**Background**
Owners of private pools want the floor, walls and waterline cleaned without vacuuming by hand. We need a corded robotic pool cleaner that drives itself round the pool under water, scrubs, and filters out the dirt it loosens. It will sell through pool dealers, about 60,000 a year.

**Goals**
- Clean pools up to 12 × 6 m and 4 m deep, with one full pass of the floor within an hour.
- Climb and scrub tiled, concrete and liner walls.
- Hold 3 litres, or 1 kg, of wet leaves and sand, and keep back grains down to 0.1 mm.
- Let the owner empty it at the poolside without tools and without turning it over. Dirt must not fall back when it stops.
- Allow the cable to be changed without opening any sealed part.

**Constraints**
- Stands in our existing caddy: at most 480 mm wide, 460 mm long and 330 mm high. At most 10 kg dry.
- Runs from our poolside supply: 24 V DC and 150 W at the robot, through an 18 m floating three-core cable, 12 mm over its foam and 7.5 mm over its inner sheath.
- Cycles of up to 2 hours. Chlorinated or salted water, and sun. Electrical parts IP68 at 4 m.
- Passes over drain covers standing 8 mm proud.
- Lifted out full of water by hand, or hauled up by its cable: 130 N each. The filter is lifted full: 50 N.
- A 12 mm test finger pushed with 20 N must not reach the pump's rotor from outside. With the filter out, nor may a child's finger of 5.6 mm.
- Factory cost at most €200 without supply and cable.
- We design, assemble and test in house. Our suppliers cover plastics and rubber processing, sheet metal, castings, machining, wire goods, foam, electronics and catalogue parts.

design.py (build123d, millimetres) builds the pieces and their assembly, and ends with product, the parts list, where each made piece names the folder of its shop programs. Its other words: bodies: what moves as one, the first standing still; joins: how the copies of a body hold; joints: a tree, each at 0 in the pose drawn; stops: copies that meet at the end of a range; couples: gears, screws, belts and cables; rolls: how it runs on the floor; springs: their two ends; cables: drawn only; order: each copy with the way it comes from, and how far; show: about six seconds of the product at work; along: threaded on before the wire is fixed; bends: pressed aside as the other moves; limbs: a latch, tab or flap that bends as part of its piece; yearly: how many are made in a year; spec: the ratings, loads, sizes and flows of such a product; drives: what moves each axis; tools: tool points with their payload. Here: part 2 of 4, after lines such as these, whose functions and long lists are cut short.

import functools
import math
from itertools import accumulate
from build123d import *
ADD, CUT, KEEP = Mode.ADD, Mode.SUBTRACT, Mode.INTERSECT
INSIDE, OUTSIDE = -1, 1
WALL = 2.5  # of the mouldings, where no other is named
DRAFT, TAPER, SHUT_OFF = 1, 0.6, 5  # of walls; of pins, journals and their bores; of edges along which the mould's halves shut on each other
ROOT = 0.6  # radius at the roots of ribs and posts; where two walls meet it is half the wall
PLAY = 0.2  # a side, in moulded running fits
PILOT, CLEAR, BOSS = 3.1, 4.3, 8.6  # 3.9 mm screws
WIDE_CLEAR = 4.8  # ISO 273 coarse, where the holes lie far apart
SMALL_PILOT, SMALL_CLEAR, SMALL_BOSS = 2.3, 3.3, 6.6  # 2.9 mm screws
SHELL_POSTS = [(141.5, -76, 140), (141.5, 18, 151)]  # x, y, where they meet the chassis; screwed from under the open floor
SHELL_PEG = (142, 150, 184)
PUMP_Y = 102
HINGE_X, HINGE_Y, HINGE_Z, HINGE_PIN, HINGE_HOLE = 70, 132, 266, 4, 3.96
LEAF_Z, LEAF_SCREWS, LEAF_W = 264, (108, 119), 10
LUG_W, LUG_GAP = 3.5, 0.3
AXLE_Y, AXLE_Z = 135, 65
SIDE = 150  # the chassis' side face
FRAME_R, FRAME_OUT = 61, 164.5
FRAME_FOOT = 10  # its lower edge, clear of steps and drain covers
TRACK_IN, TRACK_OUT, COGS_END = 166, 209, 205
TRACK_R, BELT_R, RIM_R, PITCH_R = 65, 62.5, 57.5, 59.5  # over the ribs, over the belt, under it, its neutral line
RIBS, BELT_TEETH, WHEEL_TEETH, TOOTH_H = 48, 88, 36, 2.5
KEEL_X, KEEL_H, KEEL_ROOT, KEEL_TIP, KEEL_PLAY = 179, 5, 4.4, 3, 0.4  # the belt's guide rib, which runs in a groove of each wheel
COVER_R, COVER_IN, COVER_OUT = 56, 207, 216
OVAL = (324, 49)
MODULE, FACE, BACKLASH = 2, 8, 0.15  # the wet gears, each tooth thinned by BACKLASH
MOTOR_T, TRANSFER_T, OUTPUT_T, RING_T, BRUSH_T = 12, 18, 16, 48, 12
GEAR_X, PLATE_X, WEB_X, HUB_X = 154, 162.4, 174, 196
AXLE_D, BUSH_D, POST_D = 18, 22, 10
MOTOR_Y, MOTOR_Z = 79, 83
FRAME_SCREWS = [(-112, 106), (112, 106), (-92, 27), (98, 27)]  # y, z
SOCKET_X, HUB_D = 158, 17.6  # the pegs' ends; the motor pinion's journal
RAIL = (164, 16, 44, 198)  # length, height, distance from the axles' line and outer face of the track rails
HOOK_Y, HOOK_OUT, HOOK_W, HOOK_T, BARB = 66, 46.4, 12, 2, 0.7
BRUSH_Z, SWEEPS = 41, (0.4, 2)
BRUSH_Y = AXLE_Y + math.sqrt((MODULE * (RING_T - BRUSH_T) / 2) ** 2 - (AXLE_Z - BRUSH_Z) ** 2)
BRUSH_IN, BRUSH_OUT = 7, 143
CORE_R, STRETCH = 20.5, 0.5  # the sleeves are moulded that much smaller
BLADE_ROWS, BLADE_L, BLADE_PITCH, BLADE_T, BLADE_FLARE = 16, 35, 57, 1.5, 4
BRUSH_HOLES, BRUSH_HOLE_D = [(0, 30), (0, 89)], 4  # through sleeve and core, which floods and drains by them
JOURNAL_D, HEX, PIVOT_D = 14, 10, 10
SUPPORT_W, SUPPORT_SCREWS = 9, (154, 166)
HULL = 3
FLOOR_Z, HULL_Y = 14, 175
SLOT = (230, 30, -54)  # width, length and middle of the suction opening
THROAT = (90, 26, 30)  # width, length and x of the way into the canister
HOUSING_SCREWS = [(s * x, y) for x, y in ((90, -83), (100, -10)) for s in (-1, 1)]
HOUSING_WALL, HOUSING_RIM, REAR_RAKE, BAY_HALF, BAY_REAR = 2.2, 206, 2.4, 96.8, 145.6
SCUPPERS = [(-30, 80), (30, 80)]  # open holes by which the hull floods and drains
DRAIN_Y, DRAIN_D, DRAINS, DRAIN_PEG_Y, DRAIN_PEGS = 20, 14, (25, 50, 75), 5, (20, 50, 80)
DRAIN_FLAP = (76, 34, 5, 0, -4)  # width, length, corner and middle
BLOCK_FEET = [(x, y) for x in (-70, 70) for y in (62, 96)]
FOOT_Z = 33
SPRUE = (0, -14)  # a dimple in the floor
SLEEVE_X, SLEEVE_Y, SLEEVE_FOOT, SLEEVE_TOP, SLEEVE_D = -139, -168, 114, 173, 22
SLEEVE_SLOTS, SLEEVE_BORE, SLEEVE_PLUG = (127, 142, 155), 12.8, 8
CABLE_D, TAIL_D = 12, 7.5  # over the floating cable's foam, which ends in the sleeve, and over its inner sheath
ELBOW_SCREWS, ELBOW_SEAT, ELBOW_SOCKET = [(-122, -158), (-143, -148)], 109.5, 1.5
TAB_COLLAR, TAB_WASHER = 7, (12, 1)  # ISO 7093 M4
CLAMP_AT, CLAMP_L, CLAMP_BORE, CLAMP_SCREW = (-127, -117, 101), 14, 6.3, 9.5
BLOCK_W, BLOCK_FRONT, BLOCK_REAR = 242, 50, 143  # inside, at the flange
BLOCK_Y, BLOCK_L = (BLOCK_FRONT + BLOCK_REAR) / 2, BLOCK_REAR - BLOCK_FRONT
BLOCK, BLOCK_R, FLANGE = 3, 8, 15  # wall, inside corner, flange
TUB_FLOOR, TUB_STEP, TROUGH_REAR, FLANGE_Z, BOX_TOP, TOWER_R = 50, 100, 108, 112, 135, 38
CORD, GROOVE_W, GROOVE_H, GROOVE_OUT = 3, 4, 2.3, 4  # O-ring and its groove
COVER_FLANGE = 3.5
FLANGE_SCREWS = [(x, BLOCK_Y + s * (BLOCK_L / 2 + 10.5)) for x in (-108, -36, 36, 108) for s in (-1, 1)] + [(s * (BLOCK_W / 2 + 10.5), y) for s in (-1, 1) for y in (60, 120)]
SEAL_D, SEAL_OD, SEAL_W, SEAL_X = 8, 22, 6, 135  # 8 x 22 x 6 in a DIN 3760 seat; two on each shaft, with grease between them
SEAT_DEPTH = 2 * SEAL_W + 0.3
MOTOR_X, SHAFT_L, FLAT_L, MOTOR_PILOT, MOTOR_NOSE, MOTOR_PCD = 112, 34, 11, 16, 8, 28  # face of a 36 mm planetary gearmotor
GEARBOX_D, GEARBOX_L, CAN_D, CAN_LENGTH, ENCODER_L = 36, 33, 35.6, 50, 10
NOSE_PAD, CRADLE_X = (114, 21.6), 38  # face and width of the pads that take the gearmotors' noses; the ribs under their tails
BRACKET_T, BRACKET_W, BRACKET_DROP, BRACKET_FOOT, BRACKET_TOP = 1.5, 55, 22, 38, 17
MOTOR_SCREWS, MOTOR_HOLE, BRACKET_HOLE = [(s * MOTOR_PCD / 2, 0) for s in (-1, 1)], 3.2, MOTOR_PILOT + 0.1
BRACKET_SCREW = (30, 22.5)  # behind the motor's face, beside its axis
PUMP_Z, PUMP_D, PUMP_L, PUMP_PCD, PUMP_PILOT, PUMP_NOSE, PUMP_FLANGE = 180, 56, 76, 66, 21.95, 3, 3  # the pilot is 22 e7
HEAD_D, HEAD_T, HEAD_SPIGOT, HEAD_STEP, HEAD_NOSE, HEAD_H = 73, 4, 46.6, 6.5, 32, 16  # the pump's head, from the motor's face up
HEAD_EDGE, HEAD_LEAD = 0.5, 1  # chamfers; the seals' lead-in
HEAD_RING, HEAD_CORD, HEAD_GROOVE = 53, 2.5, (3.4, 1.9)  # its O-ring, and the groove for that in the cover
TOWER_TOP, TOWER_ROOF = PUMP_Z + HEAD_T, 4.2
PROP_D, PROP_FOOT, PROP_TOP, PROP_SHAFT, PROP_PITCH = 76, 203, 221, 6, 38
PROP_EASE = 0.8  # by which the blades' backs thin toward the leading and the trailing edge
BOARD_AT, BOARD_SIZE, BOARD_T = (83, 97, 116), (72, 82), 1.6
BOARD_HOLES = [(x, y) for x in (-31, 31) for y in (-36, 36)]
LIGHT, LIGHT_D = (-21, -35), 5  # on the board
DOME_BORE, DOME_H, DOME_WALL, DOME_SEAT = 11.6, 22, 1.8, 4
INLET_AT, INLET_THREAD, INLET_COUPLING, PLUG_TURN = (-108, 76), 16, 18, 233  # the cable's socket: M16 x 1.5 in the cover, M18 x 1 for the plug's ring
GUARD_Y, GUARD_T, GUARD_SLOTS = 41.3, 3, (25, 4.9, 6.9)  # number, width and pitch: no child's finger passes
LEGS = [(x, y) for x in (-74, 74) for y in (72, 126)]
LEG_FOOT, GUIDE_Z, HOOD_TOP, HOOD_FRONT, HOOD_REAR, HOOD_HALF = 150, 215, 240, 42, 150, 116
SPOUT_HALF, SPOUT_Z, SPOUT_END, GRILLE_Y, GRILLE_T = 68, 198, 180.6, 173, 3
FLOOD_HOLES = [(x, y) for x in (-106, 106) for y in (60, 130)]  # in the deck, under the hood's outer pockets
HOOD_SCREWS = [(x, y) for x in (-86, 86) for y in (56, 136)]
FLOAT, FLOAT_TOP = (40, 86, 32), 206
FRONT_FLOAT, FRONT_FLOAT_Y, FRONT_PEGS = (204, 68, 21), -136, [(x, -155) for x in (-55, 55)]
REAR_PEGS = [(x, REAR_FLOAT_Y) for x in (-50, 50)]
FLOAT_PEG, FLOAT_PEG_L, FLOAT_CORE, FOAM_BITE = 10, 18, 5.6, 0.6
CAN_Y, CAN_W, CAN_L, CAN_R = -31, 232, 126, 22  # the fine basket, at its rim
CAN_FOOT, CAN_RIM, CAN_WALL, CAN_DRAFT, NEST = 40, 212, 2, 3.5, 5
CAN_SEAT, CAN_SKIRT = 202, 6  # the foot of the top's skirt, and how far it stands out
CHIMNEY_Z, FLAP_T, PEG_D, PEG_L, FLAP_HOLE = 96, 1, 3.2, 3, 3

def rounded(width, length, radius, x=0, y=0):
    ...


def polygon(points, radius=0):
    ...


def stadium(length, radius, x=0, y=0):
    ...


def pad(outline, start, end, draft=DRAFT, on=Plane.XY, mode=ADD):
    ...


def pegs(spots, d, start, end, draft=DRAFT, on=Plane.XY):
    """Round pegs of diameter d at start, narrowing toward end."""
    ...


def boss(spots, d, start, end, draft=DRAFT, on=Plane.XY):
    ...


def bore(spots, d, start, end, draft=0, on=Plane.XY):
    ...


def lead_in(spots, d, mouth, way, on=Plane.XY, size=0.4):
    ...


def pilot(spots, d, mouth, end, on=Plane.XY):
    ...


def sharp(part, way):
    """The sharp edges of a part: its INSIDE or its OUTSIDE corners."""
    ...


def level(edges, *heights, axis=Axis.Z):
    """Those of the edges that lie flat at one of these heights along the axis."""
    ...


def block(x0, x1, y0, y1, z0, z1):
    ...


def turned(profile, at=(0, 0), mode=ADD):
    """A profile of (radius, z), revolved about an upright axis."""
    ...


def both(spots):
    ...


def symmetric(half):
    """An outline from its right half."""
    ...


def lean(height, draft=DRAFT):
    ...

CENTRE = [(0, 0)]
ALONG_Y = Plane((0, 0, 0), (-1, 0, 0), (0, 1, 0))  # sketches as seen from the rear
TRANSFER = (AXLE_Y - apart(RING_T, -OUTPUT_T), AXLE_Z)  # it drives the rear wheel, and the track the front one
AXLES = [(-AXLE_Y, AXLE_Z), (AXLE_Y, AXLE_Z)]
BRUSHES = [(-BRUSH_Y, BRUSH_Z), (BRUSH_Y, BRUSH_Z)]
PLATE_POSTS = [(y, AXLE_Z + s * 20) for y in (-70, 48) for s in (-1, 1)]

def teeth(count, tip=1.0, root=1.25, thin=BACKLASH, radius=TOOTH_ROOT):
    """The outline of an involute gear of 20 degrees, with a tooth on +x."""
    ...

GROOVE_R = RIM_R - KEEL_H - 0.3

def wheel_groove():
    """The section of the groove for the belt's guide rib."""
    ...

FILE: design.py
def make_wheel():
    rim, web, shoulder = RIM_R - TOOTH_H - 0.3, WEB_X + WALL, KEEL_X + KEEL_ROOT / 2 + WALL
    end, hub = COGS_END, BUSH_D / 2 + 3
    cog = [(rim - 1, -2.9), (RIM_R - 0.1, -1.7), (RIM_R - 0.1, 1.7), (rim - 1, 2.9)]
    with BuildPart() as wheel:
        boss(CENTRE, 2 * rim - 1.4, WEB_X, TRACK_IN, 0.5)
        pad(teeth(RING_T, 1.2, 0.6, -BACKLASH, radius=0), WEB_X, TRACK_IN, 0, mode=CUT)  # the ring gear: its gaps are a gear's teeth
        boss(CENTRE, 2 * rim, WEB_X, end, 0.5)
        with PolarLocations(0, WHEEL_TEETH, 180 / WHEEL_TEETH):
            pad(polygon(cog), WEB_X, end, 0.5)
        boss(CENTRE, 2 * RIM_R - 0.1, WEB_X, KEEL_X, 0.5)  # flange
        turned(wheel_groove(), mode=CUT)
        bore(CENTRE, 2 * rim - 5, end, shoulder, 0.5)
        bore(CENTRE, 2 * (GROOVE_R - WALL), shoulder, web, DRAFT)
        boss(CENTRE, 2 * hub, web, HUB_X, 0.5)
        with PolarLocations(0, 6):  # spokes
            pad(rounded(GROOVE_R - hub + 1, 2, 0.3, (GROOVE_R + hub) / 2 - 0.7), web, shoulder - 1.2, 0.5)
        fillet(level(sharp(wheel.part, INSIDE), web), ROOT)
        bore([(p.position.X, p.position.Y) for p in PolarLocations(33, 6, 30).local_locations], 22, WEB_X - 1, web + 1)
        bore(CENTRE, BUSH_D, WEB_X, HUB_X, TAPER)
        lead_in(CENTRE, BUSH_D, WEB_X, 1)
    return wheel.part


def bush(bore_d, outer_d, flange_d, flange_z, end_z):
    """A flanged bush that narrows toward its end; the diameters hold under the flange, at flange_z."""
    way, r, o = math.copysign(1, end_z - flange_z), bore_d / 2, outer_d / 2 + 0.04
    back, less = flange_z - way * 1.5, lambda z: lean(way * (z - flange_z), TAPER)
    lip, tip = end_z - way * 0.6, less(end_z)
    with BuildPart() as ring_:
        turned([(r + 0.4, back), (flange_d / 2, back), (flange_d / 2, flange_z), (o, flange_z), (o - less(lip), lip), (o - tip - 0.4, end_z), (r - tip, end_z), (r - less(back + way * 0.4), back + way * 0.4)])
    return ring_.part


def make_wheel_bush():
    return bush(AXLE_D + 2 * PLAY, BUSH_D, BUSH_D + 3, WEB_X, HUB_X)


def make_brush_bush():
    return bush(JOURNAL_D + 2 * PLAY, JOURNAL_D + 4, JOURNAL_D + 7, PLATE_X + 1, SIDE + 3)


AXLE_END = HUB_X + 0.4


def make_axle_cap():
    with BuildPart() as cap:
        turned([(CLEAR / 2, AXLE_END), (14, AXLE_END), (14, AXLE_END + 2), (13, AXLE_END + 3), (CLEAR / 2, AXLE_END + 3)])
    return cap.part


def cored_gear(count, top):
    """Cores the wheel out between hub and rim, from both faces, down to a web."""
    hub, rim, middle = POST_D / 2 + PLAY + 2.3, MODULE * (count / 2 - 1.25) - 2.4, GEAR_X + FACE / 2
    for face, floor in ((GEAR_X, middle - 1.2), (top, middle + 1.2)):
        ease = lean(abs(face - floor))
        turned([(hub, face), (rim, face), (rim - ease, floor), (hub + ease, floor)], mode=CUT)
    bore(CENTRE, POST_D + 2 * PLAY, GEAR_X, top, TAPER)
    lead_in(CENTRE, POST_D + 2 * PLAY, GEAR_X, 1)


def make_transfer_gear():
    step, top = PLATE_X + WALL - 0.1, WEB_X - 0.3
    with BuildPart() as gear:
        pad(teeth(TRANSFER_T), GEAR_X, GEAR_X + FACE, 0)
        boss(CENTRE, MODULE * (OUTPUT_T + 2) + 0.3, GEAR_X + FACE, step)
        pad(teeth(OUTPUT_T), step, top - 1, 0)
        boss(CENTRE, MODULE * (OUTPUT_T - 2.8), top - 1, top, 30)  # thrust ring
        cored_gear(OUTPUT_T, top)
    return gear.part


SHAFT_END = MOTOR_X + SHAFT_L


def flatted(d, play, flats):
    """The hole for a shaft with flats an eighth of its diameter deep."""
    with BuildSketch() as outline:
        Circle(d / 2 + play)
        with PolarLocations(0.375 * d + play, flats):
            Rectangle(d, 2 * d, align=(Align.MIN, Align.CENTER), mode=CUT)
    return outline.sketch


def make_motor_pinion():
    start = SHAFT_END - FLAT_L + 1
    with BuildPart() as pinion:
        pad(teeth(MOTOR_T), GEAR_X, GEAR_X + FACE, 0)
        boss(CENTRE, HUB_D, GEAR_X, SHAFT_END)
        boss(CENTRE, 13.6, SHAFT_END, start)
        bore(CENTRE, 13, GEAR_X + FACE, SHAFT_END + WALL, DRAFT)
        pad(flatted(SEAL_D, 0.14, 2), start, SHAFT_END, TAPER, mode=CUT)
        lead_in(CENTRE, SEAL_D + 0.2, start, 1)
        bore(CENTRE, CLEAR, SHAFT_END, GEAR_X)
    return pinion.part


def hexagon(across):
    with BuildSketch() as outline:
        RegularPolygon(across / 2, 6, major_radius=False)
    return outline.sketch


def make_brush_pinion():
    top = WEB_X - 0.5
    with BuildPart() as pinion:
        pad(teeth(BRUSH_T), top - FACE, top, 0)
        boss(CENTRE, JOURNAL_D + 0.04, top - FACE, BRUSH_OUT + 0.4, TAPER)
        pad(hexagon(HEX), BRUSH_OUT + 0.4, BRUSH_OUT - 12, TAPER)
        turned([(0, top), (7.2, top), (7.1, top - FACE + WALL), (4.8, top - FACE + WALL), (4.5, BRUSH_OUT + 3), (2.7, BRUSH_OUT + 3), (2.5, BRUSH_OUT - 12), (0, BRUSH_OUT - 12)], mode=CUT)
    return pinion.part


def frame_outline(depth):
    with BuildSketch() as outline:
        add(stadium(2 * AXLE_Y, FRAME_R - depth, 0, AXLE_Z))
        with Locations((0, FRAME_FOOT + depth)):
            Rectangle(4 * AXLE_Y, FRAME_R, align=(Align.CENTER, Align.MAX), mode=CUT)
        fillet(outline.vertices().group_by(Axis.Y)[0], 30 - depth)
    return outline.sketch


def make_left_frame():
    """A tray for the gears, with the stub axles; built where it stands."""
    on, floor, posts = Plane.YZ, SIDE + WALL, [TRANSFER]
    with BuildPart() as frame:
        pad(frame_outline(0), FRAME_OUT, SIDE, DRAFT, on)
        pad(frame_outline(WALL), FRAME_OUT, floor, DRAFT, on, CUT)
        boss(AXLES, BUSH_D + 0.6, floor, WEB_X - 1.8, 0.5, on)
        boss(BRUSHES, JOURNAL_D + 8.4, floor, PLATE_X + 1, DRAFT, on)
        boss(FRAME_SCREWS, BOSS + 5.6, floor, SOCKET_X + WALL, DRAFT, on)
        boss(PLATE_POSTS, BOSS, floor, PLATE_X, DRAFT, on)
        fillet(sharp(frame.part, INSIDE), WALL / 2)
        for y, z in AXLES:  # ribs from the axles to the rim
            reach, drop = FRAME_R - 1.4, z - FRAME_FOOT - 1.4
            pad(rounded(2.2, reach + drop, 0.3, y, z + (reach - drop) / 2), floor, PLATE_X, DRAFT, on)
            pad(rounded(reach, 2.2, 0.3, y + math.copysign(reach / 2, y), z), floor, PLATE_X, DRAFT, on)
        fillet(level(sharp(frame.part, INSIDE), floor, axis=Axis.X), ROOT)
        boss(AXLES, AXLE_D + 0.04, WEB_X - 1.8, AXLE_END, TAPER, on)
        boss(posts, POST_D + 4.4, floor, GEAR_X - 0.3, 0, on)  # thrust collars
        boss([(MOTOR_Y, MOTOR_Z)], HUB_D + 5, floor, GEAR_X - 0.3, 0, on)  # bears the pinion's tooth force in place of the gearmotor
        boss(posts, POST_D, GEAR_X - 0.3, WEB_X - 2, TAPER, on)
        for y, z in AXLES:
            revolve(Plane((0, y, z), (0, 1, 0), (0, 0, -1)) * polygon([(0, SIDE), (8.8, SIDE), (8.4, WEB_X - 4.4), (6.7, WEB_X - 4.4), (6.3, AXLE_END - WALL), (4, AXLE_END - WALL), (3.8, AXLE_END - 13), (0, AXLE_END - 13)]), Axis((0, y, z), (1, 0, 0)), mode=CUT)
        pilot(AXLES, PILOT, AXLE_END, AXLE_END - 14, on)
        pilot(PLATE_POSTS, PILOT, PLATE_X, SIDE, on)
        bore(posts, POST_D - 4.4, SIDE, WEB_X - 4, 0.5, on)
        bore(FRAME_SCREWS, BOSS + 0.6, SIDE, SOCKET_X, DRAFT, on)  # sockets for the chassis' pegs
        bore(FRAME_SCREWS, CLEAR, SOCKET_X, FRAME_OUT, on=on)
        bore(BRUSHES, JOURNAL_D + 4, PLATE_X + 1, SIDE, TAPER, on)
        lead_in(BRUSHES, JOURNAL_D + 4, PLATE_X + 1, -1, on)
        bore([(MOTOR_Y, MOTOR_Z)], HUB_D + 2 * PLAY, GEAR_X - 0.3, SIDE, DRAFT, on)
        lead_in([(MOTOR_Y, MOTOR_Z)], HUB_D + 2 * PLAY, GEAR_X - 0.3, -1, on, 0.3)
    return frame.part


def make_right_frame():
    with BuildPart() as frame:
        add(mirror(make_left_frame(), Plane.YZ, mode=Mode.PRIVATE))
    return frame.part


def make_left_gear_plate():
    """Shuts the gears in; its two rails hold the side cover, and back the track's guide rib where a step presses it in."""
    on, top = Plane.YZ, PLATE_X + WALL
    length, height, out, face = RAIL
    low, high = FRAME_FOOT + WALL + 0.3, AXLE_Z + FRAME_R - WALL - 0.7
    rails = [AXLE_Z - out, AXLE_Z + out]
    with BuildPart() as plate:
        pad(rounded(2 * AXLE_Y, 2 * FRAME_R, 6, 0, AXLE_Z), PLATE_X, top, 0, on)
        for z in rails:
            pad(rounded(length, height, 5, 0, z), top, face, DRAFT, on)
            pad(rounded(length - 4.4, height - 4.4, 2.8, 0, z), PLATE_X, face - WALL, DRAFT, on, CUT)
        fillet(sharp(plate.part, INSIDE), WALL / 2)
        fillet(level(plate.edges(), face, axis=Axis.X), WALL)
        pad(rounded(2 * TRANSFER[0] - 8, high - low, 6, 0, (low + high) / 2), PLATE_X, face + 1, TAPER, on, KEEP)
        bore([TRANSFER], MODULE * (OUTPUT_T + 2) + 1.4, PLATE_X, top, on=on)
        for y, z in both([(HOOK_Y, z) for z in rails]):
            pad(rounded(HOOK_W + 0.5, 5, 0.5, y, z), face - WALL - 1, face, 0, on, CUT)
        bore(PLATE_POSTS, CLEAR, PLATE_X, top, on=on)
        bore(FRAME_SCREWS[2:], 9, PLATE_X, top, on=on)  # for the heads of the frame's screws, and a driver
    return plate.part


def make_right_gear_plate():
    with BuildPart() as plate:
        add(mirror(make_left_gear_plate(), Plane.YZ, mode=Mode.PRIVATE))
    return plate.part


def cover_dome(depth):
    """The side cover's swelling, from its edge up to the oval field."""
    oval = OVAL[1] / 2
    edge, shoulder = COVER_IN + 2, COVER_R - 12
    rows = [(COVER_IN - (1 if depth else 0), 2 * AXLE_Y, COVER_R - depth * 1.3), (edge - depth * 0.6, 2 * AXLE_Y, COVER_R - 0.2 - depth * 1.3)]
    dome = [rows[1], (COVER_OUT - 3.2 - depth, 2 * AXLE_Y + 1, COVER_R - 6 - depth * 0.5), (COVER_OUT - 1.3 - depth, 2 * AXLE_Y + 3, shoulder - 6), (COVER_OUT - 0.6 - depth, OVAL[0] - OVAL[1], oval + 0.6)]
    wires = lambda some: [(Pos(0, 0, z) * stadium(length, r)).wire() for z, length, r in some]
    return Solid.make_loft(wires(rows), True).fuse(Solid.make_loft(wires(dome)))


def make_side_cover():
    """Its hooks have a steep ramp for a catch, so that it can be prised off."""
    out, face = RAIL[2], RAIL[3]
    inner, catch = COVER_OUT - 3, face - WALL - 0.1
    with BuildPart() as inside:
        for s in (-1, 1):
            edge = s * HOOK_OUT
            hook = [(edge - s * (HOOK_T + 0.3), inner + 2), (edge + s * (BARB + 0.2), inner + 2), (edge + s * (BARB + 0.1), COVER_IN), (edge, COVER_IN), (edge, catch), (edge + s * BARB, catch - 0.4), (edge + s * BARB, catch - 1.2), (edge - s * 0.8, catch - 3.9), (edge - s * (HOOK_T - 0.2), catch - 3.9)]
            for x in (-HOOK_Y, HOOK_Y):
                with BuildPart(mode=ADD):
                    pad(polygon(hook), x - HOOK_W, x + HOOK_W, 0, Plane.YZ)
                    pad(rounded(HOOK_W, 30, 1, x, edge), inner + 2, catch - 4.4, 0.5, mode=KEEP)
            for x in (14 - HOOK_Y, 0, HOOK_Y - 14):  # feet that stand on the rails
                pad(rounded(1.8, 10, 0.4, x, s * out), inner + 2, face, 0.5)
            boss([(s * AXLE_Y, 0)], 24, inner + 2, AXLE_END + 3.3)  # and on the axle caps, when its ends are pushed
            bore([(s * AXLE_Y, 0)], 21.2, AXLE_END, inner + 2, DRAFT)
        add(cover_dome(1.2).fuse(block(-AXLE_Y - 15, AXLE_Y + 15, -50, 50, 180, COVER_IN)), mode=KEEP)
    with BuildPart() as cover:
        add(cover_dome(0))
        pad(stadium(OVAL[0] - OVAL[1], OVAL[1] / 2), COVER_OUT - 1, COVER_OUT, 30)
        add(cover_dome(2.2), mode=CUT)
        add(inside.part)
    return cover.part


# ---- Brushes: built about z like the gears ----
def core_r(z):
    return CORE_R - lean(z - BRUSH_IN, TAPER)


def core_keys(play):
    return [Solid.make_loft([(Pos(0, 0, z) * Rot(0, 0, turn) * rounded(3, w + 2 * play, 0.4, core_r(z) - 0.5 + play)).wire() for z, w in ((BRUSH_IN, 5), (BRUSH_OUT, 2.5))], True) for turn in (0, 180)]


def make_brush_core():
    inner, web = lambda z: core_r(z) - 2, BRUSH_OUT - WALL
    with BuildPart() as core:
        turned([(inner(BRUSH_IN), BRUSH_IN), (core_r(BRUSH_IN), BRUSH_IN), (core_r(BRUSH_OUT), BRUSH_OUT), (0, BRUSH_OUT), (0, web - 10), (HEX / 2 + 2.8, web - 10), (HEX / 2 + 3, web), (inner(web), web)])
        add(core_keys(0))
        pad(hexagon(HEX + 0.2), BRUSH_OUT, web - 11, TAPER, mode=CUT)
        lead_in(CENTRE, HEX + 1, BRUSH_OUT, -1, size=0.8)
        bore(BRUSH_HOLES, BRUSH_HOLE_D, -CORE_R - 1, CORE_R + 1, on=Plane.XZ)
        bore([(s * (inner(web) - 2.5), 0) for s in (-1, 1)], BRUSH_HOLE_D, web, BRUSH_OUT)  # for where it stops with those level
    return core.part


def make_brush_cap():
    """Plugs the core's inner end, and carries its journal."""
    seat, face, end = lambda z: core_r(z) - 1.96, SUPPORT_W / 2 + 0.3, BRUSH_IN + 8
    with BuildPart() as cap:
        turned([(2.8, 0.4), (PIVOT_D / 2 - 0.4, 0.4), (PIVOT_D / 2 - lean(face - 0.8, TAPER), 0.8), (PIVOT_D / 2, face), (CORE_R + 2, face), (CORE_R + 2, BRUSH_IN), (seat(BRUSH_IN), BRUSH_IN), (seat(end), end - 0.6), (seat(end) - 0.5, end),
                (seat(end) - 1.8, end), (seat(end) - 2, BRUSH_IN), (2.9, BRUSH_IN)])
    return cap.part


def brush(hand):
    """A soft sleeve with rows of blades; each row is shifted along the last, so that they wind round it."""
    with BuildPart() as sleeve:
        turned([(core_r(BRUSH_IN) - STRETCH, BRUSH_IN), (core_r(BRUSH_IN) + WALL, BRUSH_IN), (core_r(BRUSH_OUT) + WALL, BRUSH_OUT), (core_r(BRUSH_OUT) - STRETCH, BRUSH_OUT)])
        blades = []
        for row in range(BLADE_ROWS):
            shift, tip = (row + 0.5) * BLADE_PITCH / BLADE_ROWS, BRUSH_Z + SWEEPS[row % 2]
            for start in (BRUSH_IN + shift + k * BLADE_PITCH for k in range(-1, 3)):
                z0, z1 = max(start, BRUSH_IN + 1), min(start + BLADE_L, BRUSH_OUT - 1)
                if z1 - z0 > 7:
                    a, b, waist = max(z0 - BLADE_FLARE, BRUSH_IN + 0.5), min(z1 + BLADE_FLARE, BRUSH_OUT - 0.5), CORE_R + WALL + BLADE_FLARE
                    outline = [(core_r(a) + 1.3, a), (waist, z0), (tip - 1.5, z0), (tip, z0 + 1.5), (tip, z1 - 1.5), (tip - 1.5, z1), (waist, z1), (core_r(b) + 1.3, b)]
                    face = (Plane.XZ.offset(-BLADE_T / 2) * polygon(outline)).face()
                    blades.append(Solid.extrude(face, (0, -BLADE_T, 0)).rotate(Axis.Z, hand * (row + 0.5) * 360 / BLADE_ROWS))
        add(blades)
        add(core_keys(0.05), mode=CUT)
        bore(BRUSH_HOLES, BRUSH_HOLE_D, -CORE_R - 4, CORE_R + 4, on=Plane.XZ)
    return sleeve.part


def make_right_hand_brush():
    return brush(1)


def make_left_hand_brush():
    return brush(-1)


def make_centre_support():
    """Built where the rear one stands."""
    hub, screws = [(BRUSH_Y, BRUSH_Z)], [(0, y) for y in SUPPORT_SCREWS]
    seat = SUPPORT_SEAT
    with BuildPart() as support:
        with BuildSketch(Plane.YZ):
            with Locations(hub):
                Circle(CORE_R + 4)
            add(polygon([(BRUSH_Y - 22, BRUSH_Z + 10), (BRUSH_Y + 22, BRUSH_Z + 10), (SUPPORT_SCREWS[1] + 1, seat - 1), (SUPPORT_SCREWS[0] - 1, seat - 1)]))
        extrude(amount=1.5, both=True)
        for s in (-1, 1):
            boss(hub, PIVOT_D + 6, 0, s * SUPPORT_W / 2, DRAFT, Plane.YZ)
            add(pegs(hub, 2 * CORE_R + 8, 0, s * 3.5, DRAFT, Plane.YZ)[0].cut(*pegs(hub, 2 * CORE_R + 3.4, 0, s * 3.5, -DRAFT, Plane.YZ)))
        boss(screws, BOSS - 0.6, seat, seat - 15, 0)
        bore(hub, PIVOT_D + 2 * PLAY, -SUPPORT_W, SUPPORT_W, on=Plane.YZ)
        pilot(screws, PILOT, seat, seat - 13)
    return support.part


# ---- Chassis ----
FRONT_ARCH, REAR_ARCH = 51, 45  # round the brushes
HULL_CORNER_Y, HULL_CORNER_Z = 170, 129  # the rim is level round the corners, and nowhere steps straight up
HULL_SIDE = [(-180, HULL_CORNER_Z), (-HULL_CORNER_Y, HULL_CORNER_Z), (-140, 146), (-100, 150), (-42, 151), (0, 163), (80, 171), (126, 170), (161, 152), (HULL_CORNER_Y, HULL_CORNER_Z), (180, HULL_CORNER_Z)]  # upper edges under the shell
HULL_FRONT = [(66, 108), (88, 115), (106, HULL_CORNER_Z), (160, HULL_CORNER_Z)]
HULL_REAR = [(100, 190), (124, 170), (142, HULL_CORNER_Z), (160, HULL_CORNER_Z)]
FRONT_RIBS = (12, 40, 70, 100, 128)


def hull_section(depth):
    """The tub as seen from the side, at that depth under its face."""
    ends = []
    for s, arch in ((-1, FRONT_ARCH), (1, REAR_ARCH)):
        at = lambda angle: (s * (BRUSH_Y - (arch + depth) * math.cos(math.radians(angle))), BRUSH_Z + (arch + depth) * math.sin(math.radians(angle)))
        edge, top = HULL_Y - depth, BRUSH_Z + arch + depth
        ends.append([(at(5)[0] - s * lean(at(5)[1] - FLOOR_Z - depth, 4), FLOOR_Z + depth), at(5), at(48), at(90), (s * edge, top), (s * (edge + lean(210 - top)), 210 + depth)])
    with BuildSketch() as section:
        with BuildLine():
            for points in ends:
                Line(*points[:2])
                ThreePointArc(*points[1:4])
                Polyline(*points[3:])
            Line(ends[0][0], ends[1][0])
            Line(ends[0][-1], ends[1][-1])
        make_face()
    return section.sketch


SHELVES = (BRUSH_Z + FRONT_ARCH + HULL, BRUSH_Z + REAR_ARCH + HULL)  # their upper faces, front and rear
SUPPORT_SEAT = BRUSH_Z + REAR_ARCH - 2.5


def clamp_throat():
    """The cable's way through cradle and clamp, with three ridges that bite into its sheath."""
    r, tip, end = TAIL_D / 2, CLAMP_BORE / 2, CLAMP_L / 2 + 1
    ridges = [point for y in (-4.5, 0, 4.5) for point in ((r, y - 1.3), (tip, y - 0.5), (tip, y + 0.5), (r, y + 1.3))]
    with BuildPart() as way:
        revolve(polygon([(0, -end), (r, -end), *ridges, (r, end), (0, end)]), Axis.Y)
    return way.part


def make_chassis():
    floor, (slot_w, slot_l, slot_y) = FLOOR_Z + HULL, SLOT
    pegs_at = both([(x, DRAIN_PEG_Y) for x in DRAIN_PEGS])
    supports = [(0, s * y) for s in (-1, 1) for y in SUPPORT_SCREWS]
    shoulder = SHELL_POSTS[-1][2]  # from here down the towers are one with the side wall
    with BuildPart() as room:
        pad(hull_section(HULL), -SIDE, SIDE, 0, Plane.YZ)
        pad(rounded(2 * (SIDE - 2), 400, 4), 215, FLOOR_Z, 0.5, mode=KEEP)
        for x, y, z in both([*SHELL_POSTS, SHELL_PEG]):  # towers for the shell, open from below
            top = min(z, shoulder)
            pad(stadium(12, 6.7 + lean(z - top), x + math.copysign(6, x), y), top, FLOOR_Z, -DRAFT, mode=CUT)
        edges = sharp(room.part, OUTSIDE).filter_by_position(Axis.Z, 0, 200)
        fillet(edges - level(edges, *[z for *_, z in SHELL_POSTS]), HULL / 2)
    clamp_screws, clamp_z = [(CLAMP_AT[0] + s * CLAMP_SCREW, CLAMP_AT[1]) for s in (-1, 1)], CLAMP_AT[2]
    with BuildPart() as towers:  # for the shell's pegs and the cable clamp
        boss(both([SHELL_PEG]), 13.2, SHELL_PEG[2], shoulder, -DRAFT)
        boss(clamp_screws, BOSS, clamp_z, BRUSH_Z, -DRAFT)
        pad(rounded(TAIL_D + 2 * WALL, CLAMP_L, 1, *CLAMP_AT[:2]), clamp_z, BRUSH_Z, -TAPER)
        boss(ELBOW_SCREWS, BOSS, ELBOW_SEAT + ELBOW_SOCKET, BRUSH_Z, -DRAFT)
        pad(hull_section(HULL / 2), -SIDE + 1, SIDE - 1, 0, Plane.YZ, KEEP)
    with BuildPart() as chassis:
        pad(hull_section(0), -SIDE, SIDE, 0, Plane.YZ)
        add(room.part, mode=CUT)
        for s in (-1, 1):
            pad(polygon([*HULL_SIDE, (180, 220), (-180, 220)]), s * (SIDE - 8), s * (SIDE + 1), 0, Plane.YZ, CUT)
        pad(polygon(symmetric([*HULL_FRONT, (160, 220)])), -190, -HULL_CORNER_Y, 0, ALONG_Y, CUT)
        pad(polygon(symmetric([*HULL_REAR, (160, 220)])), HULL_CORNER_Y, 190, 0, ALONG_Y, CUT)
        pad(rounded(60, 76, 6, SLEEVE_X - 16, SLEEVE_Y - 10), SHELVES[0], 150, -SHUT_OFF, mode=CUT)  # corner for the cable elbow
        add(towers.part)
        for x in (s * x for x in FRONT_RIBS for s in (-1, 1)):
            with BuildPart(mode=ADD):
                pad(rounded(2.4, 64, 0.5, x, -HULL_Y + 33), SHELVES[0] - 1, BRUSH_Z + 2, 0.5)
                pad(hull_section(HULL / 2), -SIDE, SIDE, 0, Plane.YZ, CUT)
                bore([(-BRUSH_Y, BRUSH_Z)], 2 * REAR_ARCH, -SIDE, SIDE, on=Plane.YZ)
                add(block(-SIDE, SIDE, -200, -BRUSH_Y, 0, BRUSH_Z + REAR_ARCH), mode=CUT)
        for s in (-1, 1):
            boss(FRAME_SCREWS, BOSS, s * (SIDE - 1), s * SOCKET_X, DRAFT, Plane.YZ)
            pilot(FRAME_SCREWS, PILOT, s * SOCKET_X, s * (SIDE - 5), Plane.YZ)
            bore([(MOTOR_Y, MOTOR_Z)], 20, s * SOCKET_X, s * (SIDE - 5), on=Plane.YZ)
        boss(BLOCK_FEET, 15, floor, FOOT_Z, 2)
        fillet(level(sharp(chassis.part, INSIDE), floor), HULL / 2)
        bore(BLOCK_FEET, 10, FLOOR_Z, FOOT_Z - HULL, 2)
        bore(BLOCK_FEET, CLEAR, FLOOR_Z, FOOT_Z)
        for x, y, z in both(SHELL_POSTS):
            bore([(x, y)], 8.8, z - HULL, FLOOR_Z, -DRAFT)
            bore([(x, y)], WIDE_CLEAR, z - 2 * HULL, z)
        bore(both([SHELL_PEG]), 8.8, SHELL_PEG[2] - HULL, 60, -DRAFT)
        boss(both([SHELL_PEG]), 4, SHELL_PEG[2], SHELL_PEG[2] + 5, 2)
        pilot(clamp_screws, PILOT, clamp_z, clamp_z - 12)
        bore(clamp_screws, 4.4, clamp_z - 12 - WALL, BRUSH_Z, -DRAFT)
        pad(rounded(TAIL_D, CLAMP_L - 2 * WALL, 1, *CLAMP_AT[:2]), clamp_z - TAIL_D / 2 - WALL, BRUSH_Z, -TAPER, mode=CUT)
        add(Pos(*CLAMP_AT) * clamp_throat(), mode=CUT)
        for (x, y), shelf in zip(supports, [SHELVES[0]] * 2 + [SHELVES[1]] * 2):  # seats of the centre supports
            boss([(x, y)], 13, shelf, SUPPORT_SEAT)
            bore([(x, y)], 8.6, shelf + 1, SUPPORT_SEAT + HULL, DRAFT)
        bore(supports, CLEAR, SUPPORT_SEAT, SHELVES[0])
        pilot(ELBOW_SCREWS, PILOT, ELBOW_SEAT + ELBOW_SOCKET, SHELVES[0] + 1)
        boss(FRONT_PEGS, FLOAT_PEG, SHELVES[0] - 2, SHELVES[0] + FLOAT_PEG_L)
        bore(FRONT_PEGS, FLOAT_CORE, SHELVES[0] - HULL - 2, SHELVES[0] + FLOAT_PEG_L - WALL, DRAFT)
        pad(rounded(slot_w, slot_l, 6, 0, slot_y), FLOOR_Z, floor, 0, mode=CUT)
        boss(HOUSING_SCREWS, BOSS, floor, floor + 10)
        pilot(HOUSING_SCREWS, PILOT, floor + 10, FLOOR_Z + 1.5)
        bore(SCUPPERS, 10, FLOOR_Z, floor)
        bore(both([(x, DRAIN_Y) for x in DRAINS]), DRAIN_D, FLOOR_Z, floor)
        boss(pegs_at, PEG_D, FLOOR_Z, FLOOR_Z - PEG_L, 0)
        boss([SPRUE], 18, FLOOR_Z, FLOOR_Z - HULL, 20)
        bore([SPRUE], 13, floor, FLOOR_Z, 20)
    return chassis.part


DRAIN_HOLES = [(x - DRAINS[1], DRAIN_PEG_Y - DRAIN_Y) for x in DRAIN_PEGS]


def make_drain_flap():
    """Hangs under the floor: it lets water out of a lifted robot and none in."""
    with BuildPart() as flap:
        pad(rounded(*DRAIN_FLAP), 0, FLAP_T, 0)
        bore(DRAIN_HOLES, FLAP_HOLE, 0, FLAP_T)
    return flap.part


def make_flap_strip():
    """Holds a flap's edge down; the three pegs are welded in it ultrasonically."""
    holes = [(x - DRAINS[1], 0) for x in DRAIN_PEGS]
    with BuildPart() as strip:
        pad(rounded(70, 6, 2), 0, PEG_L - FLAP_T, 0)
        bore(holes, PEG_D, 0, PEG_L)
        lead_in(holes, PEG_D, 0, 1, size=0.3)
    return strip.part

def make_filter_housing():
    """Shuts the pump's intake off from the open hull: a funnel from the slot, a well with the canister's seat, and a bay between motor block and deck."""
    floor, (slot_w, slot_l, y), (w, l, x), t = FLOOR_Z + HULL, SLOT, THROAT, HOUSING_WALL
    seat, bay_foot, shoulder = floor + 10, BOX_TOP + BLOCK, CAN_FOOT - 0.5

    def funnel(grown):
        top = shoulder - (0 if grown else 2.4)
        loft([Pos(0, 0, floor) * rounded(slot_w + 2 * grown, slot_l + 2 * grown, 6 + grown, 0, y), Pos(0, 0, floor + 3 + grown) * rounded(slot_w - 0.4 + 2 * grown, slot_l - 0.4 + 2 * grown, 6 + grown, 0, y),
              Pos(0, 0, top) * rounded(w + 3.6 * grown, l + 2 * grown, 6 + grown, x, y)], ruled=True, mode=ADD if grown else CUT)

    def tub(depth):
        drop = CAN_SEAT - floor - depth
        inset, rake = depth - CAN_SKIRT + lean(drop), lean(drop, REAR_RAKE) - lean(drop)
        with BuildPart(mode=Mode.PRIVATE) as hollow:
            loft([Pos(0, 0, floor + depth) * rounded(CAN_W - 2 * inset, CAN_L - 2 * inset - rake, CAN_R - inset, 0, CAN_Y - rake / 2),
                  Pos(0, 0, CAN_SEAT) * basket_outline(depth - CAN_SKIRT)], ruled=True)
            if depth:
                fillet(level(hollow.edges(), floor + depth), t / 2)
        add(hollow.part, mode=CUT if depth else ADD)

    def bay(depth, front):
        return rounded(2 * (BAY_HALF - depth), BAY_REAR - depth - front, 8 - depth, 0, (BAY_REAR - depth + front) / 2)
    with BuildPart() as housing:
        tub(0)
        pad(basket_outline(-CAN_SKIRT - 2.4), HOUSING_RIM, CAN_SEAT - t)
        for end in (bay_foot, GUIDE_Z):  # widest at the rim, so that the mould parts in one plane
            pad(bay(-lean(HOUSING_RIM - bay_foot, TAPER), 15), HOUSING_RIM, end, TAPER)
        fillet(sharp(housing.part, INSIDE).filter_by_position(Axis.Z, bay_foot - 1, CAN_SEAT - 2 * t), t / 2)
        tub(t)
        pad(basket_outline(-CAN_SKIRT - 0.4), CAN_SEAT, GUIDE_Z + 1, -DRAFT, mode=CUT)
        pad(bay(t, 10), bay_foot + t, GUIDE_Z + 1, -TAPER, mode=CUT)
        pad(bay(t + 0.1, BLOCK_FRONT + 2), bay_foot, bay_foot + t, 0, mode=CUT)
        for side in (GUARD_Y - 1.2, GUARD_Y + GUARD_T + 1.2):  # groove for the intake guard
            pad(rounded(2 * BAY_HALF - 20, 2, 0.3, 0, side), bay_foot + t, bay_foot + t + 3, 0)
        turned([(0, bay_foot), (TOWER_R + BLOCK + 1.6, bay_foot), (TOWER_R + BLOCK, bay_foot + 1.6), (0, bay_foot + 1.6)], (0, PUMP_Y), CUT)  # clears the radius at the foot of the pump's tower
        with BuildPart(mode=ADD) as foot:
            pad(rounded(slot_w + 3 * WALL - 0.1, slot_l + 3 * WALL, 6 + 1.5 * WALL, 0, y), floor, floor + t, 0)
            funnel(WALL)
            fillet(level(sharp(foot.part, INSIDE), floor + t), t / 2)
        pad(rounded(w + 4, l + 4, 8, x, y), shoulder - 1, CAN_FOOT + 10, 2)  # spigot into the canister
        boss(HOUSING_SCREWS, BOSS + 5.2, floor + 1, seat + WALL)
        fillet(level(sharp(housing.part, INSIDE), floor + t).filter_by(GeomType.CIRCLE), t / 2)
        funnel(0)
        pad(rounded(w - 0.2, l - 0.2, 6, x, y), shoulder - 3, CAN_FOOT + 10, 2, mode=CUT)
        bore(HOUSING_SCREWS, BOSS + 0.5, floor, seat, DRAFT)
        bore(HOUSING_SCREWS, CLEAR, seat, seat + WALL)
        bore(both([(a, DRAIN_Y) for a in DRAINS]), DRAIN_D, floor, floor + t)
    return housing.part


def make_cable_clamp():
    """Squeezes the cable's sheath by a sixth into its cradle, so that a pull ends at the chassis."""
    with BuildPart() as clamp:
        pad(rounded(40, 20, 1), 0, 3, 0)
        boss(CENTRE, TAIL_D + 2 * WALL, -10, 10, 0, ALONG_Y)
        pad(rounded(2 * CLAMP_SCREW + 9, CLAMP_L, 3), 0, 7, 2, mode=KEEP)
        add(clamp_throat(), mode=CUT)
        bore(both([(CLAMP_SCREW, 0)]), CLEAR, 0, 3.5)
    return clamp.part


CABLE_TURN = -22  # the cable leaves the elbow aft and inward, between its screws
AFT_OF_SLEEVE = Pos(SLEEVE_X, SLEEVE_Y) * Rot(0, 0, CABLE_TURN)


def elbow_socket():
    foot, seat, r = SHELVES[0] + WALL, SLEEVE_FOOT - SLEEVE_PLUG, SLEEVE_D / 2 - 3
    with BuildPart() as socket:
        turned([(0, foot), (4.4, foot), (6.4, foot + 2), (7.2, seat), (r - 0.06, seat), (r + 0.08, SLEEVE_FOOT - 0.5), (r + 0.6, SLEEVE_FOOT), (0, SLEEVE_FOOT)], (SLEEVE_X, SLEEVE_Y))
    return socket.part


def elbow_way():
    """The cable's way out under the saddle, whose edge is eased; its sides lean by the shut-off's angle."""
    foot, seat, top = SHELVES[0], ELBOW_SEAT, ELBOW_SEAT + 2.8
    with BuildPart() as way:
        pad(rounded(TAIL_D + 2 * lean(top - foot, SHUT_OFF), 16, 2, 0, 10), foot, top, SHUT_OFF)
        pad(polygon([(0, foot), (14, foot), (11.5, seat), (10, seat + 0.6), (7, top), (0, top)]), -TAIL_D, TAIL_D, 0, Plane.YZ, KEEP)
    return way.part


def make_cable_elbow():
    """A round-bottomed socket for the sleeve. The cable turns aft under its saddle, which takes the pull into two posts of the chassis; built where it stands."""
    at, foot, r = (SLEEVE_X, SLEEVE_Y), SHELVES[0], SLEEVE_D / 2
    seat, top = ELBOW_SEAT, SLEEVE_FOOT
    with BuildPart() as elbow:
        turned([(0, foot), (5.5, foot), (8.4, foot + 2.5), (10.2, foot + 7), (r - 0.1, seat), (r - 0.2, top), (0, top)], at)
        pad(polygon([(at[0] - 7, at[1]), (at[0] + 2, at[1] - 6), (ELBOW_SCREWS[0][0] + 11.5, ELBOW_SCREWS[0][1] - 2), (ELBOW_SCREWS[0][0] + 3, ELBOW_SCREWS[0][1] + 8),
                     (ELBOW_SCREWS[1][0] - 6.8, ELBOW_SCREWS[1][1] + 10)], 6), seat, top)
        boss(ELBOW_SCREWS[:1], TAB_COLLAR, top, top + WALL, 0)  # the screw bears on this collar, and not on the sleeve's soft tab
        add(elbow_socket(), mode=CUT)
        add(AFT_OF_SLEEVE * elbow_way(), mode=CUT)
        bore(ELBOW_SCREWS, BOSS + 0.3, seat, seat + ELBOW_SOCKET)
        bore(ELBOW_SCREWS, CLEAR, seat, top + WALL)
    return elbow.part


TAB_HOLE = (ELBOW_SCREWS[0][0] - SLEEVE_X, ELBOW_SCREWS[0][1] - SLEEVE_Y)


def make_cable_sleeve():
    """The cable's bend relief, slotted from both sides; a washer traps its tab on the elbow."""
    r, foot, low = SLEEVE_D / 2, SLEEVE_FOOT, SLEEVE_FOOT - SLEEVE_PLUG
    with BuildPart() as sleeve:
        turned([(0, low), (7.6, low), (8.2, low + 1), (8.33, foot), (r, foot), (r, foot + 25), (r - 1.2, SLEEVE_TOP - 0.8), (r - 2, SLEEVE_TOP), (0, SLEEVE_TOP)])
        pad(rounded(TAB_HOLE[0] + 0.5, WALL + 0.2, 0.3, -TAB_HOLE[0] / 2 - 6.75, foot + WALL / 2), 0, TAB_HOLE[1] + 6.5, 0.5, ALONG_Y)
        bore([TAB_HOLE], TAB_COLLAR - 0.06, foot - 1, foot + 4)
        bore(CENTRE, SLEEVE_BORE, SLEEVE_TOP, low, TAPER)
        lead_in(CENTRE, SLEEVE_BORE, SLEEVE_TOP, -1, size=0.6)
        for z in SLEEVE_SLOTS:
            for s in (-1, 1):
                pad(polygon([(s * 3, z - 1.2), (s * 13, z - 2.4), (s * 13, z + 2.4), (s * 3, z + 1.2)]), -15, 15, 0, Plane.YZ, CUT)
        pad(rounded(TAIL_D + 1.5, SLEEVE_PLUG + 2, 2, -2, low + SLEEVE_PLUG / 2 - 1.5), 0, 12, -DRAFT, ALONG_Y, CUT)  # where the cable turns aft
    return sleeve.part


# ---- Motor block ----
BRACKET_SEAT = MOTOR_Z - BRACKET_DROP - BRACKET_T
BRACKET_SCREWS = both([(MOTOR_X - BRACKET_SCREW[0], MOTOR_Y + s * BRACKET_SCREW[1]) for s in (-1, 1)])
PUMP_SCREWS = [(PUMP_PCD / 2 * math.cos(a), PUMP_Y + PUMP_PCD / 2 * math.sin(a)) for a in (math.radians(45 + 90 * k) for k in range(4))]
BOARD_SCREWS = [(BOARD_AT[0] + x, BOARD_AT[1] + y) for x, y in BOARD_HOLES]
LIGHT_AT = (BOARD_AT[0] + LIGHT[0], BOARD_AT[1] + LIGHT[1])


def block_outline(grown):
    return rounded(BLOCK_W + 2 * grown, BLOCK_L + 2 * grown, BLOCK_R + grown, 0, BLOCK_Y)


def trough(grown):
    """The room in the tub, grown by so much on all sides but the top."""
    with BuildPart() as room:
        pad(block_outline(grown), FLANGE_Z, TUB_FLOOR - grown, 0.6)
        pad(rounded(300, 80, 2, 0, TROUGH_REAR + grown + 40), TUB_STEP - grown, 40, -0.6, mode=CUT)
        fillet(sharp(room.part, INSIDE), 1.5 * BLOCK - grown)
        fillet(sharp(room.part, OUTSIDE).filter_by_position(Axis.Z, 0, TUB_STEP + 1), BLOCK / 2 + grown)
    return room.part


def make_block_tub():
    shaft, under, (face, width) = [(MOTOR_Y, MOTOR_Z)], TUB_FLOOR - BLOCK, NOSE_PAD
    with BuildPart() as tub:
        add(trough(BLOCK))
        pad(block_outline(FLANGE), FLANGE_Z, FLANGE_Z - 4.2)
        boss(BLOCK_FEET, BOSS + 0.4, under + 1, FOOT_Z)
        fillet(sharp(tub.part, INSIDE), BLOCK / 2)
        boss(FLANGE_SCREWS, BOSS, FLANGE_Z - 1, FLANGE_Z - 14)
        for s in (-1, 1):
            boss(shaft, SEAL_OD + 6.4, s * BLOCK_W / 2, s * SEAL_X, DRAFT, Plane.YZ)
        fillet(sharp(tub.part, INSIDE), ROOT)
        add(trough(0), mode=CUT)
        boss(BRACKET_SCREWS, BOSS, TUB_FLOOR - 1, BRACKET_SEAT)
        fillet(level(sharp(tub.part, INSIDE), TUB_FLOOR), ROOT)
        for s in (-1, 1):
            with BuildPart(mode=ADD):  # the wall stands in, to take the gearmotor's nose
                pad(stadium(60, width / 2 + 0.5).rotate(Axis.Z, 90).moved(Pos(MOTOR_Y, MOTOR_Z - 30)), s * (face - 1), s * (face + 10), 0, Plane.YZ)
                pad(rounded(8, width + 0.6, 1, s * (face + 4), MOTOR_Y), TUB_FLOOR - 1, FLANGE_Z, 0.5, mode=KEEP)
            pad(rounded(10, width - 5.4, 1, s * (face + BLOCK + 5), MOTOR_Y), under, MOTOR_Z - SEAL_OD / 2 - 3.2, 0.5, mode=CUT)
            with BuildPart(mode=CUT):  # cored up to the nose's bore
                pad(rounded(3.6, width - 5.8, 0.5, s * (face + BLOCK + 1.9), MOTOR_Y), MOTOR_Z - SEAL_OD / 2 - 3.2, MOTOR_Z, 0.5)
                bore(shaft, width - 1, -SEAL_X, SEAL_X, on=Plane.YZ)
            with BuildPart(mode=ADD):  # cradle for its tail
                pad(rounded(2.6, TROUGH_REAR - BLOCK_FRONT + 2, 0.3, s * CRADLE_X, MOTOR_Y), TUB_FLOOR - 1, MOTOR_Z - 1, 0.5)
                bore(shaft, CAN_D + 0.2, -SEAL_X, SEAL_X, on=Plane.YZ)
        fillet(level(sharp(tub.part, INSIDE), TUB_FLOOR).filter_by_position(Axis.X, -CRADLE_X - 2, CRADLE_X + 2), ROOT)
        with BuildSketch(Plane.XY.offset(FLANGE_Z)):
            add(block_outline(GROOVE_OUT + GROOVE_W / 2))
            add(block_outline(GROOVE_OUT - GROOVE_W / 2), mode=CUT)
        extrude(amount=-GROOVE_H, mode=CUT)
        fillet(level(sharp(tub.part, INSIDE), FLANGE_Z - GROOVE_H), ROOT)
        for s in (-1, 1):
            bore(shaft, SEAL_OD, s * SEAL_X, s * (SEAL_X - SEAT_DEPTH), on=Plane.YZ)
            lead_in(shaft, SEAL_OD, s * SEAL_X, -s, Plane.YZ)
        bore(shaft, MOTOR_PILOT + 0.1, -SEAL_X, SEAL_X, on=Plane.YZ)  # in line with the seats, so that the noses centre the shafts in their seals
        pilot(FLANGE_SCREWS, PILOT + 0.1, FLANGE_Z, FLANGE_Z - 15)
        pilot(BLOCK_FEET, PILOT + 0.1, FOOT_Z, under)
        pilot(BRACKET_SCREWS, PILOT + 0.1, BRACKET_SEAT, TUB_FLOOR - 0.5)
    return tub.part


def make_block_cover():
    pump, top, roof = [(0, PUMP_Y)], BOX_TOP + BLOCK, TOWER_TOP + TOWER_ROOF
    rim, (width, depth) = HEAD_RING / 2 + HEAD_CORD + 0.1, HEAD_GROOVE
    with BuildPart() as cover:
        pad(block_outline(FLANGE), FLANGE_Z, FLANGE_Z + COVER_FLANGE)
        pad(block_outline(BLOCK), FLANGE_Z, top)
        boss(pump, 2 * (TOWER_R + BLOCK), top, roof)
        boss(PUMP_SCREWS, BOSS, roof - 1, TOWER_TOP + 14)
        boss(LEGS, BOSS + 0.4, top - 1, LEG_FOOT)
        pad(block_outline(0), FLANGE_Z, BOX_TOP, mode=CUT)
        bore(pump, 2 * TOWER_R, BOX_TOP, TOWER_TOP, DRAFT)
        boss(BOARD_SCREWS, SMALL_BOSS + 0.4, BOX_TOP + 1, BOARD_AT[2] + BOARD_T)
        fillet(level(sharp(cover.part, INSIDE), FLANGE_Z + COVER_FLANGE, top), BLOCK / 2)
        fillet(level(sharp(cover.part, INSIDE), BOX_TOP, TOWER_TOP), BLOCK / 3)  # clear of the socket's nut and the pump's head
        boss([LIGHT_AT], DOME_BORE - 0.15, top, top + DOME_SEAT)
        bore(pump, HEAD_SPIGOT + 0.3, TOWER_TOP, roof, TAPER)
        lead_in(pump, HEAD_SPIGOT + 0.3, TOWER_TOP, 1)
        turned([(rim - width, TOWER_TOP), (rim, TOWER_TOP), (rim, TOWER_TOP + depth), (rim - width, TOWER_TOP + depth)], pump[0], CUT)
        bore(FLANGE_SCREWS, CLEAR, FLANGE_Z, FLANGE_Z + COVER_FLANGE)
        pilot(PUMP_SCREWS, PILOT + 0.1, TOWER_TOP, TOWER_TOP + 11)
        pilot(BOARD_SCREWS, SMALL_PILOT + 0.1, BOARD_AT[2] + BOARD_T, BOX_TOP - 1)
        pilot(LEGS, PILOT + 0.1, LEG_FOOT, top - 0.5)
        bore([INLET_AT], INLET_THREAD + 0.2, BOX_TOP, top)
        bore([LIGHT_AT], LIGHT_D + 0.2, top + DOME_SEAT, BOX_TOP, 0.5)
    return cover.part


PUMP_EARS = [(x, y - PUMP_Y) for x, y in PUMP_SCREWS]


def make_pump_head():
    """Shuts the tower, and leads the motor's heat, through paste, into the pump's stream: 18 W at 0.25 K/W. One bore takes the motor's pilot and the seals that lie on it."""
    rim, spigot, nose, seat, edge = HEAD_D / 2, HEAD_SPIGOT / 2, HEAD_NOSE / 2, SEAL_OD / 2, HEAD_EDGE
    with BuildPart() as head:
        turned([(seat + edge, 0), (rim, 0), (rim, HEAD_T - edge), (rim - edge, HEAD_T), (spigot, HEAD_T), (spigot, HEAD_STEP - edge), (spigot - edge, HEAD_STEP), (nose, HEAD_STEP),
                (nose, HEAD_H - edge), (nose - edge, HEAD_H), (seat + edge, HEAD_H), (seat, HEAD_H - HEAD_LEAD), (seat, edge)])
        bore(PUMP_EARS, CLEAR, 0, HEAD_T)
    return head.part


def make_light_guide():
    """Takes the light from the board through the cover; its slanted end, dry under the dome, throws it forward into the canister."""
    r, foot, top = LIGHT_D / 2, BOARD_AT[2] + BOARD_T + 3 - BOX_TOP - BLOCK - DOME_SEAT, 12
    with BuildPart() as guide:
        turned([(0, top), (r - lean(top - 2), top), (r, 2), (4.2, 2), (5, 1.2), (5, 0), (r, 0), (r - lean(-foot, TAPER), foot), (0, foot)])
        pad(polygon([(-r - 1, top + 0.5), (r + 1, top + 0.5), (r + 1, top - LIGHT_D - 1.5)]), -r, r, 0, Plane.YZ, CUT)
    return guide.part


def make_light_dome():
    """Keeps air round the light guide, whose slanted end would not reflect in water."""
    with BuildPart() as dome:
        boss(CENTRE, DOME_BORE + 2 * DOME_WALL, 0, DOME_H)
        fillet(dome.edges().group_by(Axis.Z)[-1], 3)
        bore(CENTRE, DOME_BORE, 0, DOME_H - DOME_WALL, DRAFT)
        fillet(dome.edges().filter_by(GeomType.CIRCLE).filter_by_position(Axis.Z, DOME_H - DOME_WALL - 0.1, DOME_H - DOME_WALL + 0.1), 3 - DOME_WALL)
        lead_in(CENTRE, DOME_BORE, 0, 1, size=0.3)
    return dome.part


def make_motor_bracket():
    """Takes the gearmotor's torque and keeps its nose in the tub's wall; its long foot gives in height. About the motor's axis, x; the gearbox bears on its face at x = 0."""
    t, low = BRACKET_T, -BRACKET_DROP
    with BuildPart() as bracket:
        with BuildSketch(Plane.XZ) as angle:
            Polygon((0, BRACKET_TOP), (0, low), (-BRACKET_FOOT, low), (-BRACKET_FOOT, low - t), (t, low - t), (t, BRACKET_TOP), align=None)
            fillet([v for v in angle.vertices() if (v.X, v.Y) == (0, low)], t)
            fillet([v for v in angle.vertices() if (v.X, v.Y) == (t, low - t)], 2 * t)
        extrude(amount=BRACKET_W / 2, both=True)
        bore(CENTRE, BRACKET_HOLE, -1, 2 * t, on=Plane.YZ)
        bore(MOTOR_SCREWS, MOTOR_HOLE, -1, 2 * t, on=Plane.YZ)
        bore([(-BRACKET_SCREW[0], s * BRACKET_SCREW[1]) for s in (-1, 1)], CLEAR, low + 1, low - 2 * t)
    return bracket.part


def make_board():
    with BuildPart() as board:
        pad(rounded(*BOARD_SIZE, 3), 0, BOARD_T, 0)
        bore(BOARD_HOLES, 3.2, 0, BOARD_T)
    return board.part


def make_propeller():
    """Three helical blades that turn anticlockwise as seen from above, so that their drag tightens the screw; built about z at its own height."""
    hub, sweep_, shaft_end = 6.5, 96, PROP_TOP - 6
    rise = PROP_PITCH * sweep_ / 360
    sections = []
    for k in range(7):
        t = k / 6
        edge, z = abs(2 * t - 1) ** 3, PROP_TOP - 3.4 - rise * t
        tip, back = PROP_D / 2 - 7 * edge, z + PROP_EASE * edge
        sections.append(Rot(0, 0, sweep_ * t) * (Plane.XZ * polygon([(hub - 1.5, PROP_FOOT + 0.2), (hub + 0.2, PROP_FOOT + 0.2), (hub + 0.2 + lean(back - PROP_FOOT, SHUT_OFF), back), (tip, back + 0.6), (tip, z + 2.4), (hub - 1.5, z + 3)])))
    with BuildPart() as blade:
        loft(sections)
    with BuildPart() as propeller:
        boss(CENTRE, 2 * hub, PROP_FOOT, PROP_TOP, TAPER)
        with PolarLocations(0, 3):
            add(blade.part)
        pad(flatted(PROP_SHAFT, 0.15, 1), PROP_FOOT, shaft_end, TAPER, mode=CUT)
        lead_in(CENTRE, PROP_SHAFT + 0.2, PROP_FOOT, 1)
        bore(CENTRE, 7, PROP_TOP, shaft_end + WALL, DRAFT)
        bore(CENTRE, 3.3, shaft_end, PROP_TOP)
    return propeller.part


def make_flow_guide():
    """The deck round the propeller, with its shroud, its legs and the trough to the rear grille."""
    top, r, middle = GUIDE_Z + WALL, PROP_D / 2 + 1, (HOOD_FRONT + HOOD_REAR) / 2
    with BuildPart() as guide:
        pad(rounded(2 * HOOD_HALF, HOOD_REAR - HOOD_FRONT, 14, 0, middle), GUIDE_Z, top, 0)
        lip, half = CAN_Y + CAN_L / 2 + CAN_SKIRT + 0.5, BAY_HALF - HOUSING_WALL + 0.4  # shuts the bay against the canister's top
        pad(polygon(symmetric([(half, lip), (half, lip + WALL)])), GUIDE_Z, CAN_SEAT + 2, TAPER)
        pad(polygon([(lip, GUIDE_Z), (lip, GUIDE_Z + 1), (lip + 1.5, top), (HOOD_FRONT + 1, top), (HOOD_FRONT + 1, GUIDE_Z)]), -half, half, 0, Plane.YZ)
        pad(rounded(2 * SPOUT_HALF, 80, 6, 0, HOOD_REAR - 3 + 40), top, SPOUT_Z - WALL, 2)
        pad(rounded(2 * (SPOUT_HALF - WALL), 80, 4, 0, HOOD_REAR - 3 + WALL + 40), top, SPOUT_Z, 2, mode=CUT)
        pad(rounded(300, 80, 2, 0, SPOUT_END + 40), top, SPOUT_Z - 4, -SHUT_OFF, mode=CUT)
        fillet(level(sharp(guide.part, INSIDE), SPOUT_Z), WALL / 2)
        for y in (GRILLE_Y - 1.2, GRILLE_Y + GRILLE_T + 1.2):  # groove for the grille
            pad(rounded(2 * SPOUT_HALF - 5, 2, 0.3, 0, y), SPOUT_Z, SPOUT_Z + 3, 0)
        bore(FLOOD_HOLES, 6, GUIDE_Z, top)
        boss(REAR_PEGS, FLOAT_PEG, SPOUT_Z - WALL, SPOUT_Z - WALL - FLOAT_PEG_L)
        bore(REAR_PEGS, FLOAT_CORE, SPOUT_Z, SPOUT_Z - FLOAT_PEG_L, DRAFT)
        bore([(0, PUMP_Y)], 2 * r + 2, GUIDE_Z, top)
        turned([(r, PROP_TOP), (r + 2.2, PROP_TOP), (r + 2.6, GUIDE_Z), (r + 2.4, PROP_FOOT + 2), (r + 1.2, PROP_FOOT + 2), (r + 0.3, PROP_FOOT + 5)], (0, PUMP_Y))
        for (x, y), (a, b) in zip(LEGS, HOOD_SCREWS):  # ribs from each leg to the hood's screw
            span = math.dist((x, y), (a, b))
            pad(Location((x, y, 0), math.degrees(math.atan2(b - y, a - x))) * rounded(span, WALL, 0.5, span / 2), GUIDE_Z, FLOAT_TOP)
        boss(LEGS, 15.6, GUIDE_Z, LEG_FOOT)
        boss(HOOD_SCREWS, BOSS, GUIDE_Z, FLOAT_TOP)
        fillet([e for e in level(sharp(guide.part, INSIDE), GUIDE_Z) if e.length > WALL or e.center().Y > HOOD_FRONT], ROOT)
        pad(rounded(2 * half - 12, 2, 0.3, 0, GUARD_Y + GUARD_T + 1.2), GUIDE_Z, GUIDE_Z - 3, 0)  # with the lip, a groove for the intake guard
        bore(LEGS, 11.4, top, LEG_FOOT + WALL, DRAFT)
        bore(LEGS, CLEAR, LEG_FOOT, LEG_FOOT + WALL)
        pilot(HOOD_SCREWS, PILOT, top, GUIDE_Z - 10)
    return guide.part


LUG_FACE = HINGE_X + LEAF_W / 2 + LUG_GAP + LUG_W  # under the hinge pins' heads
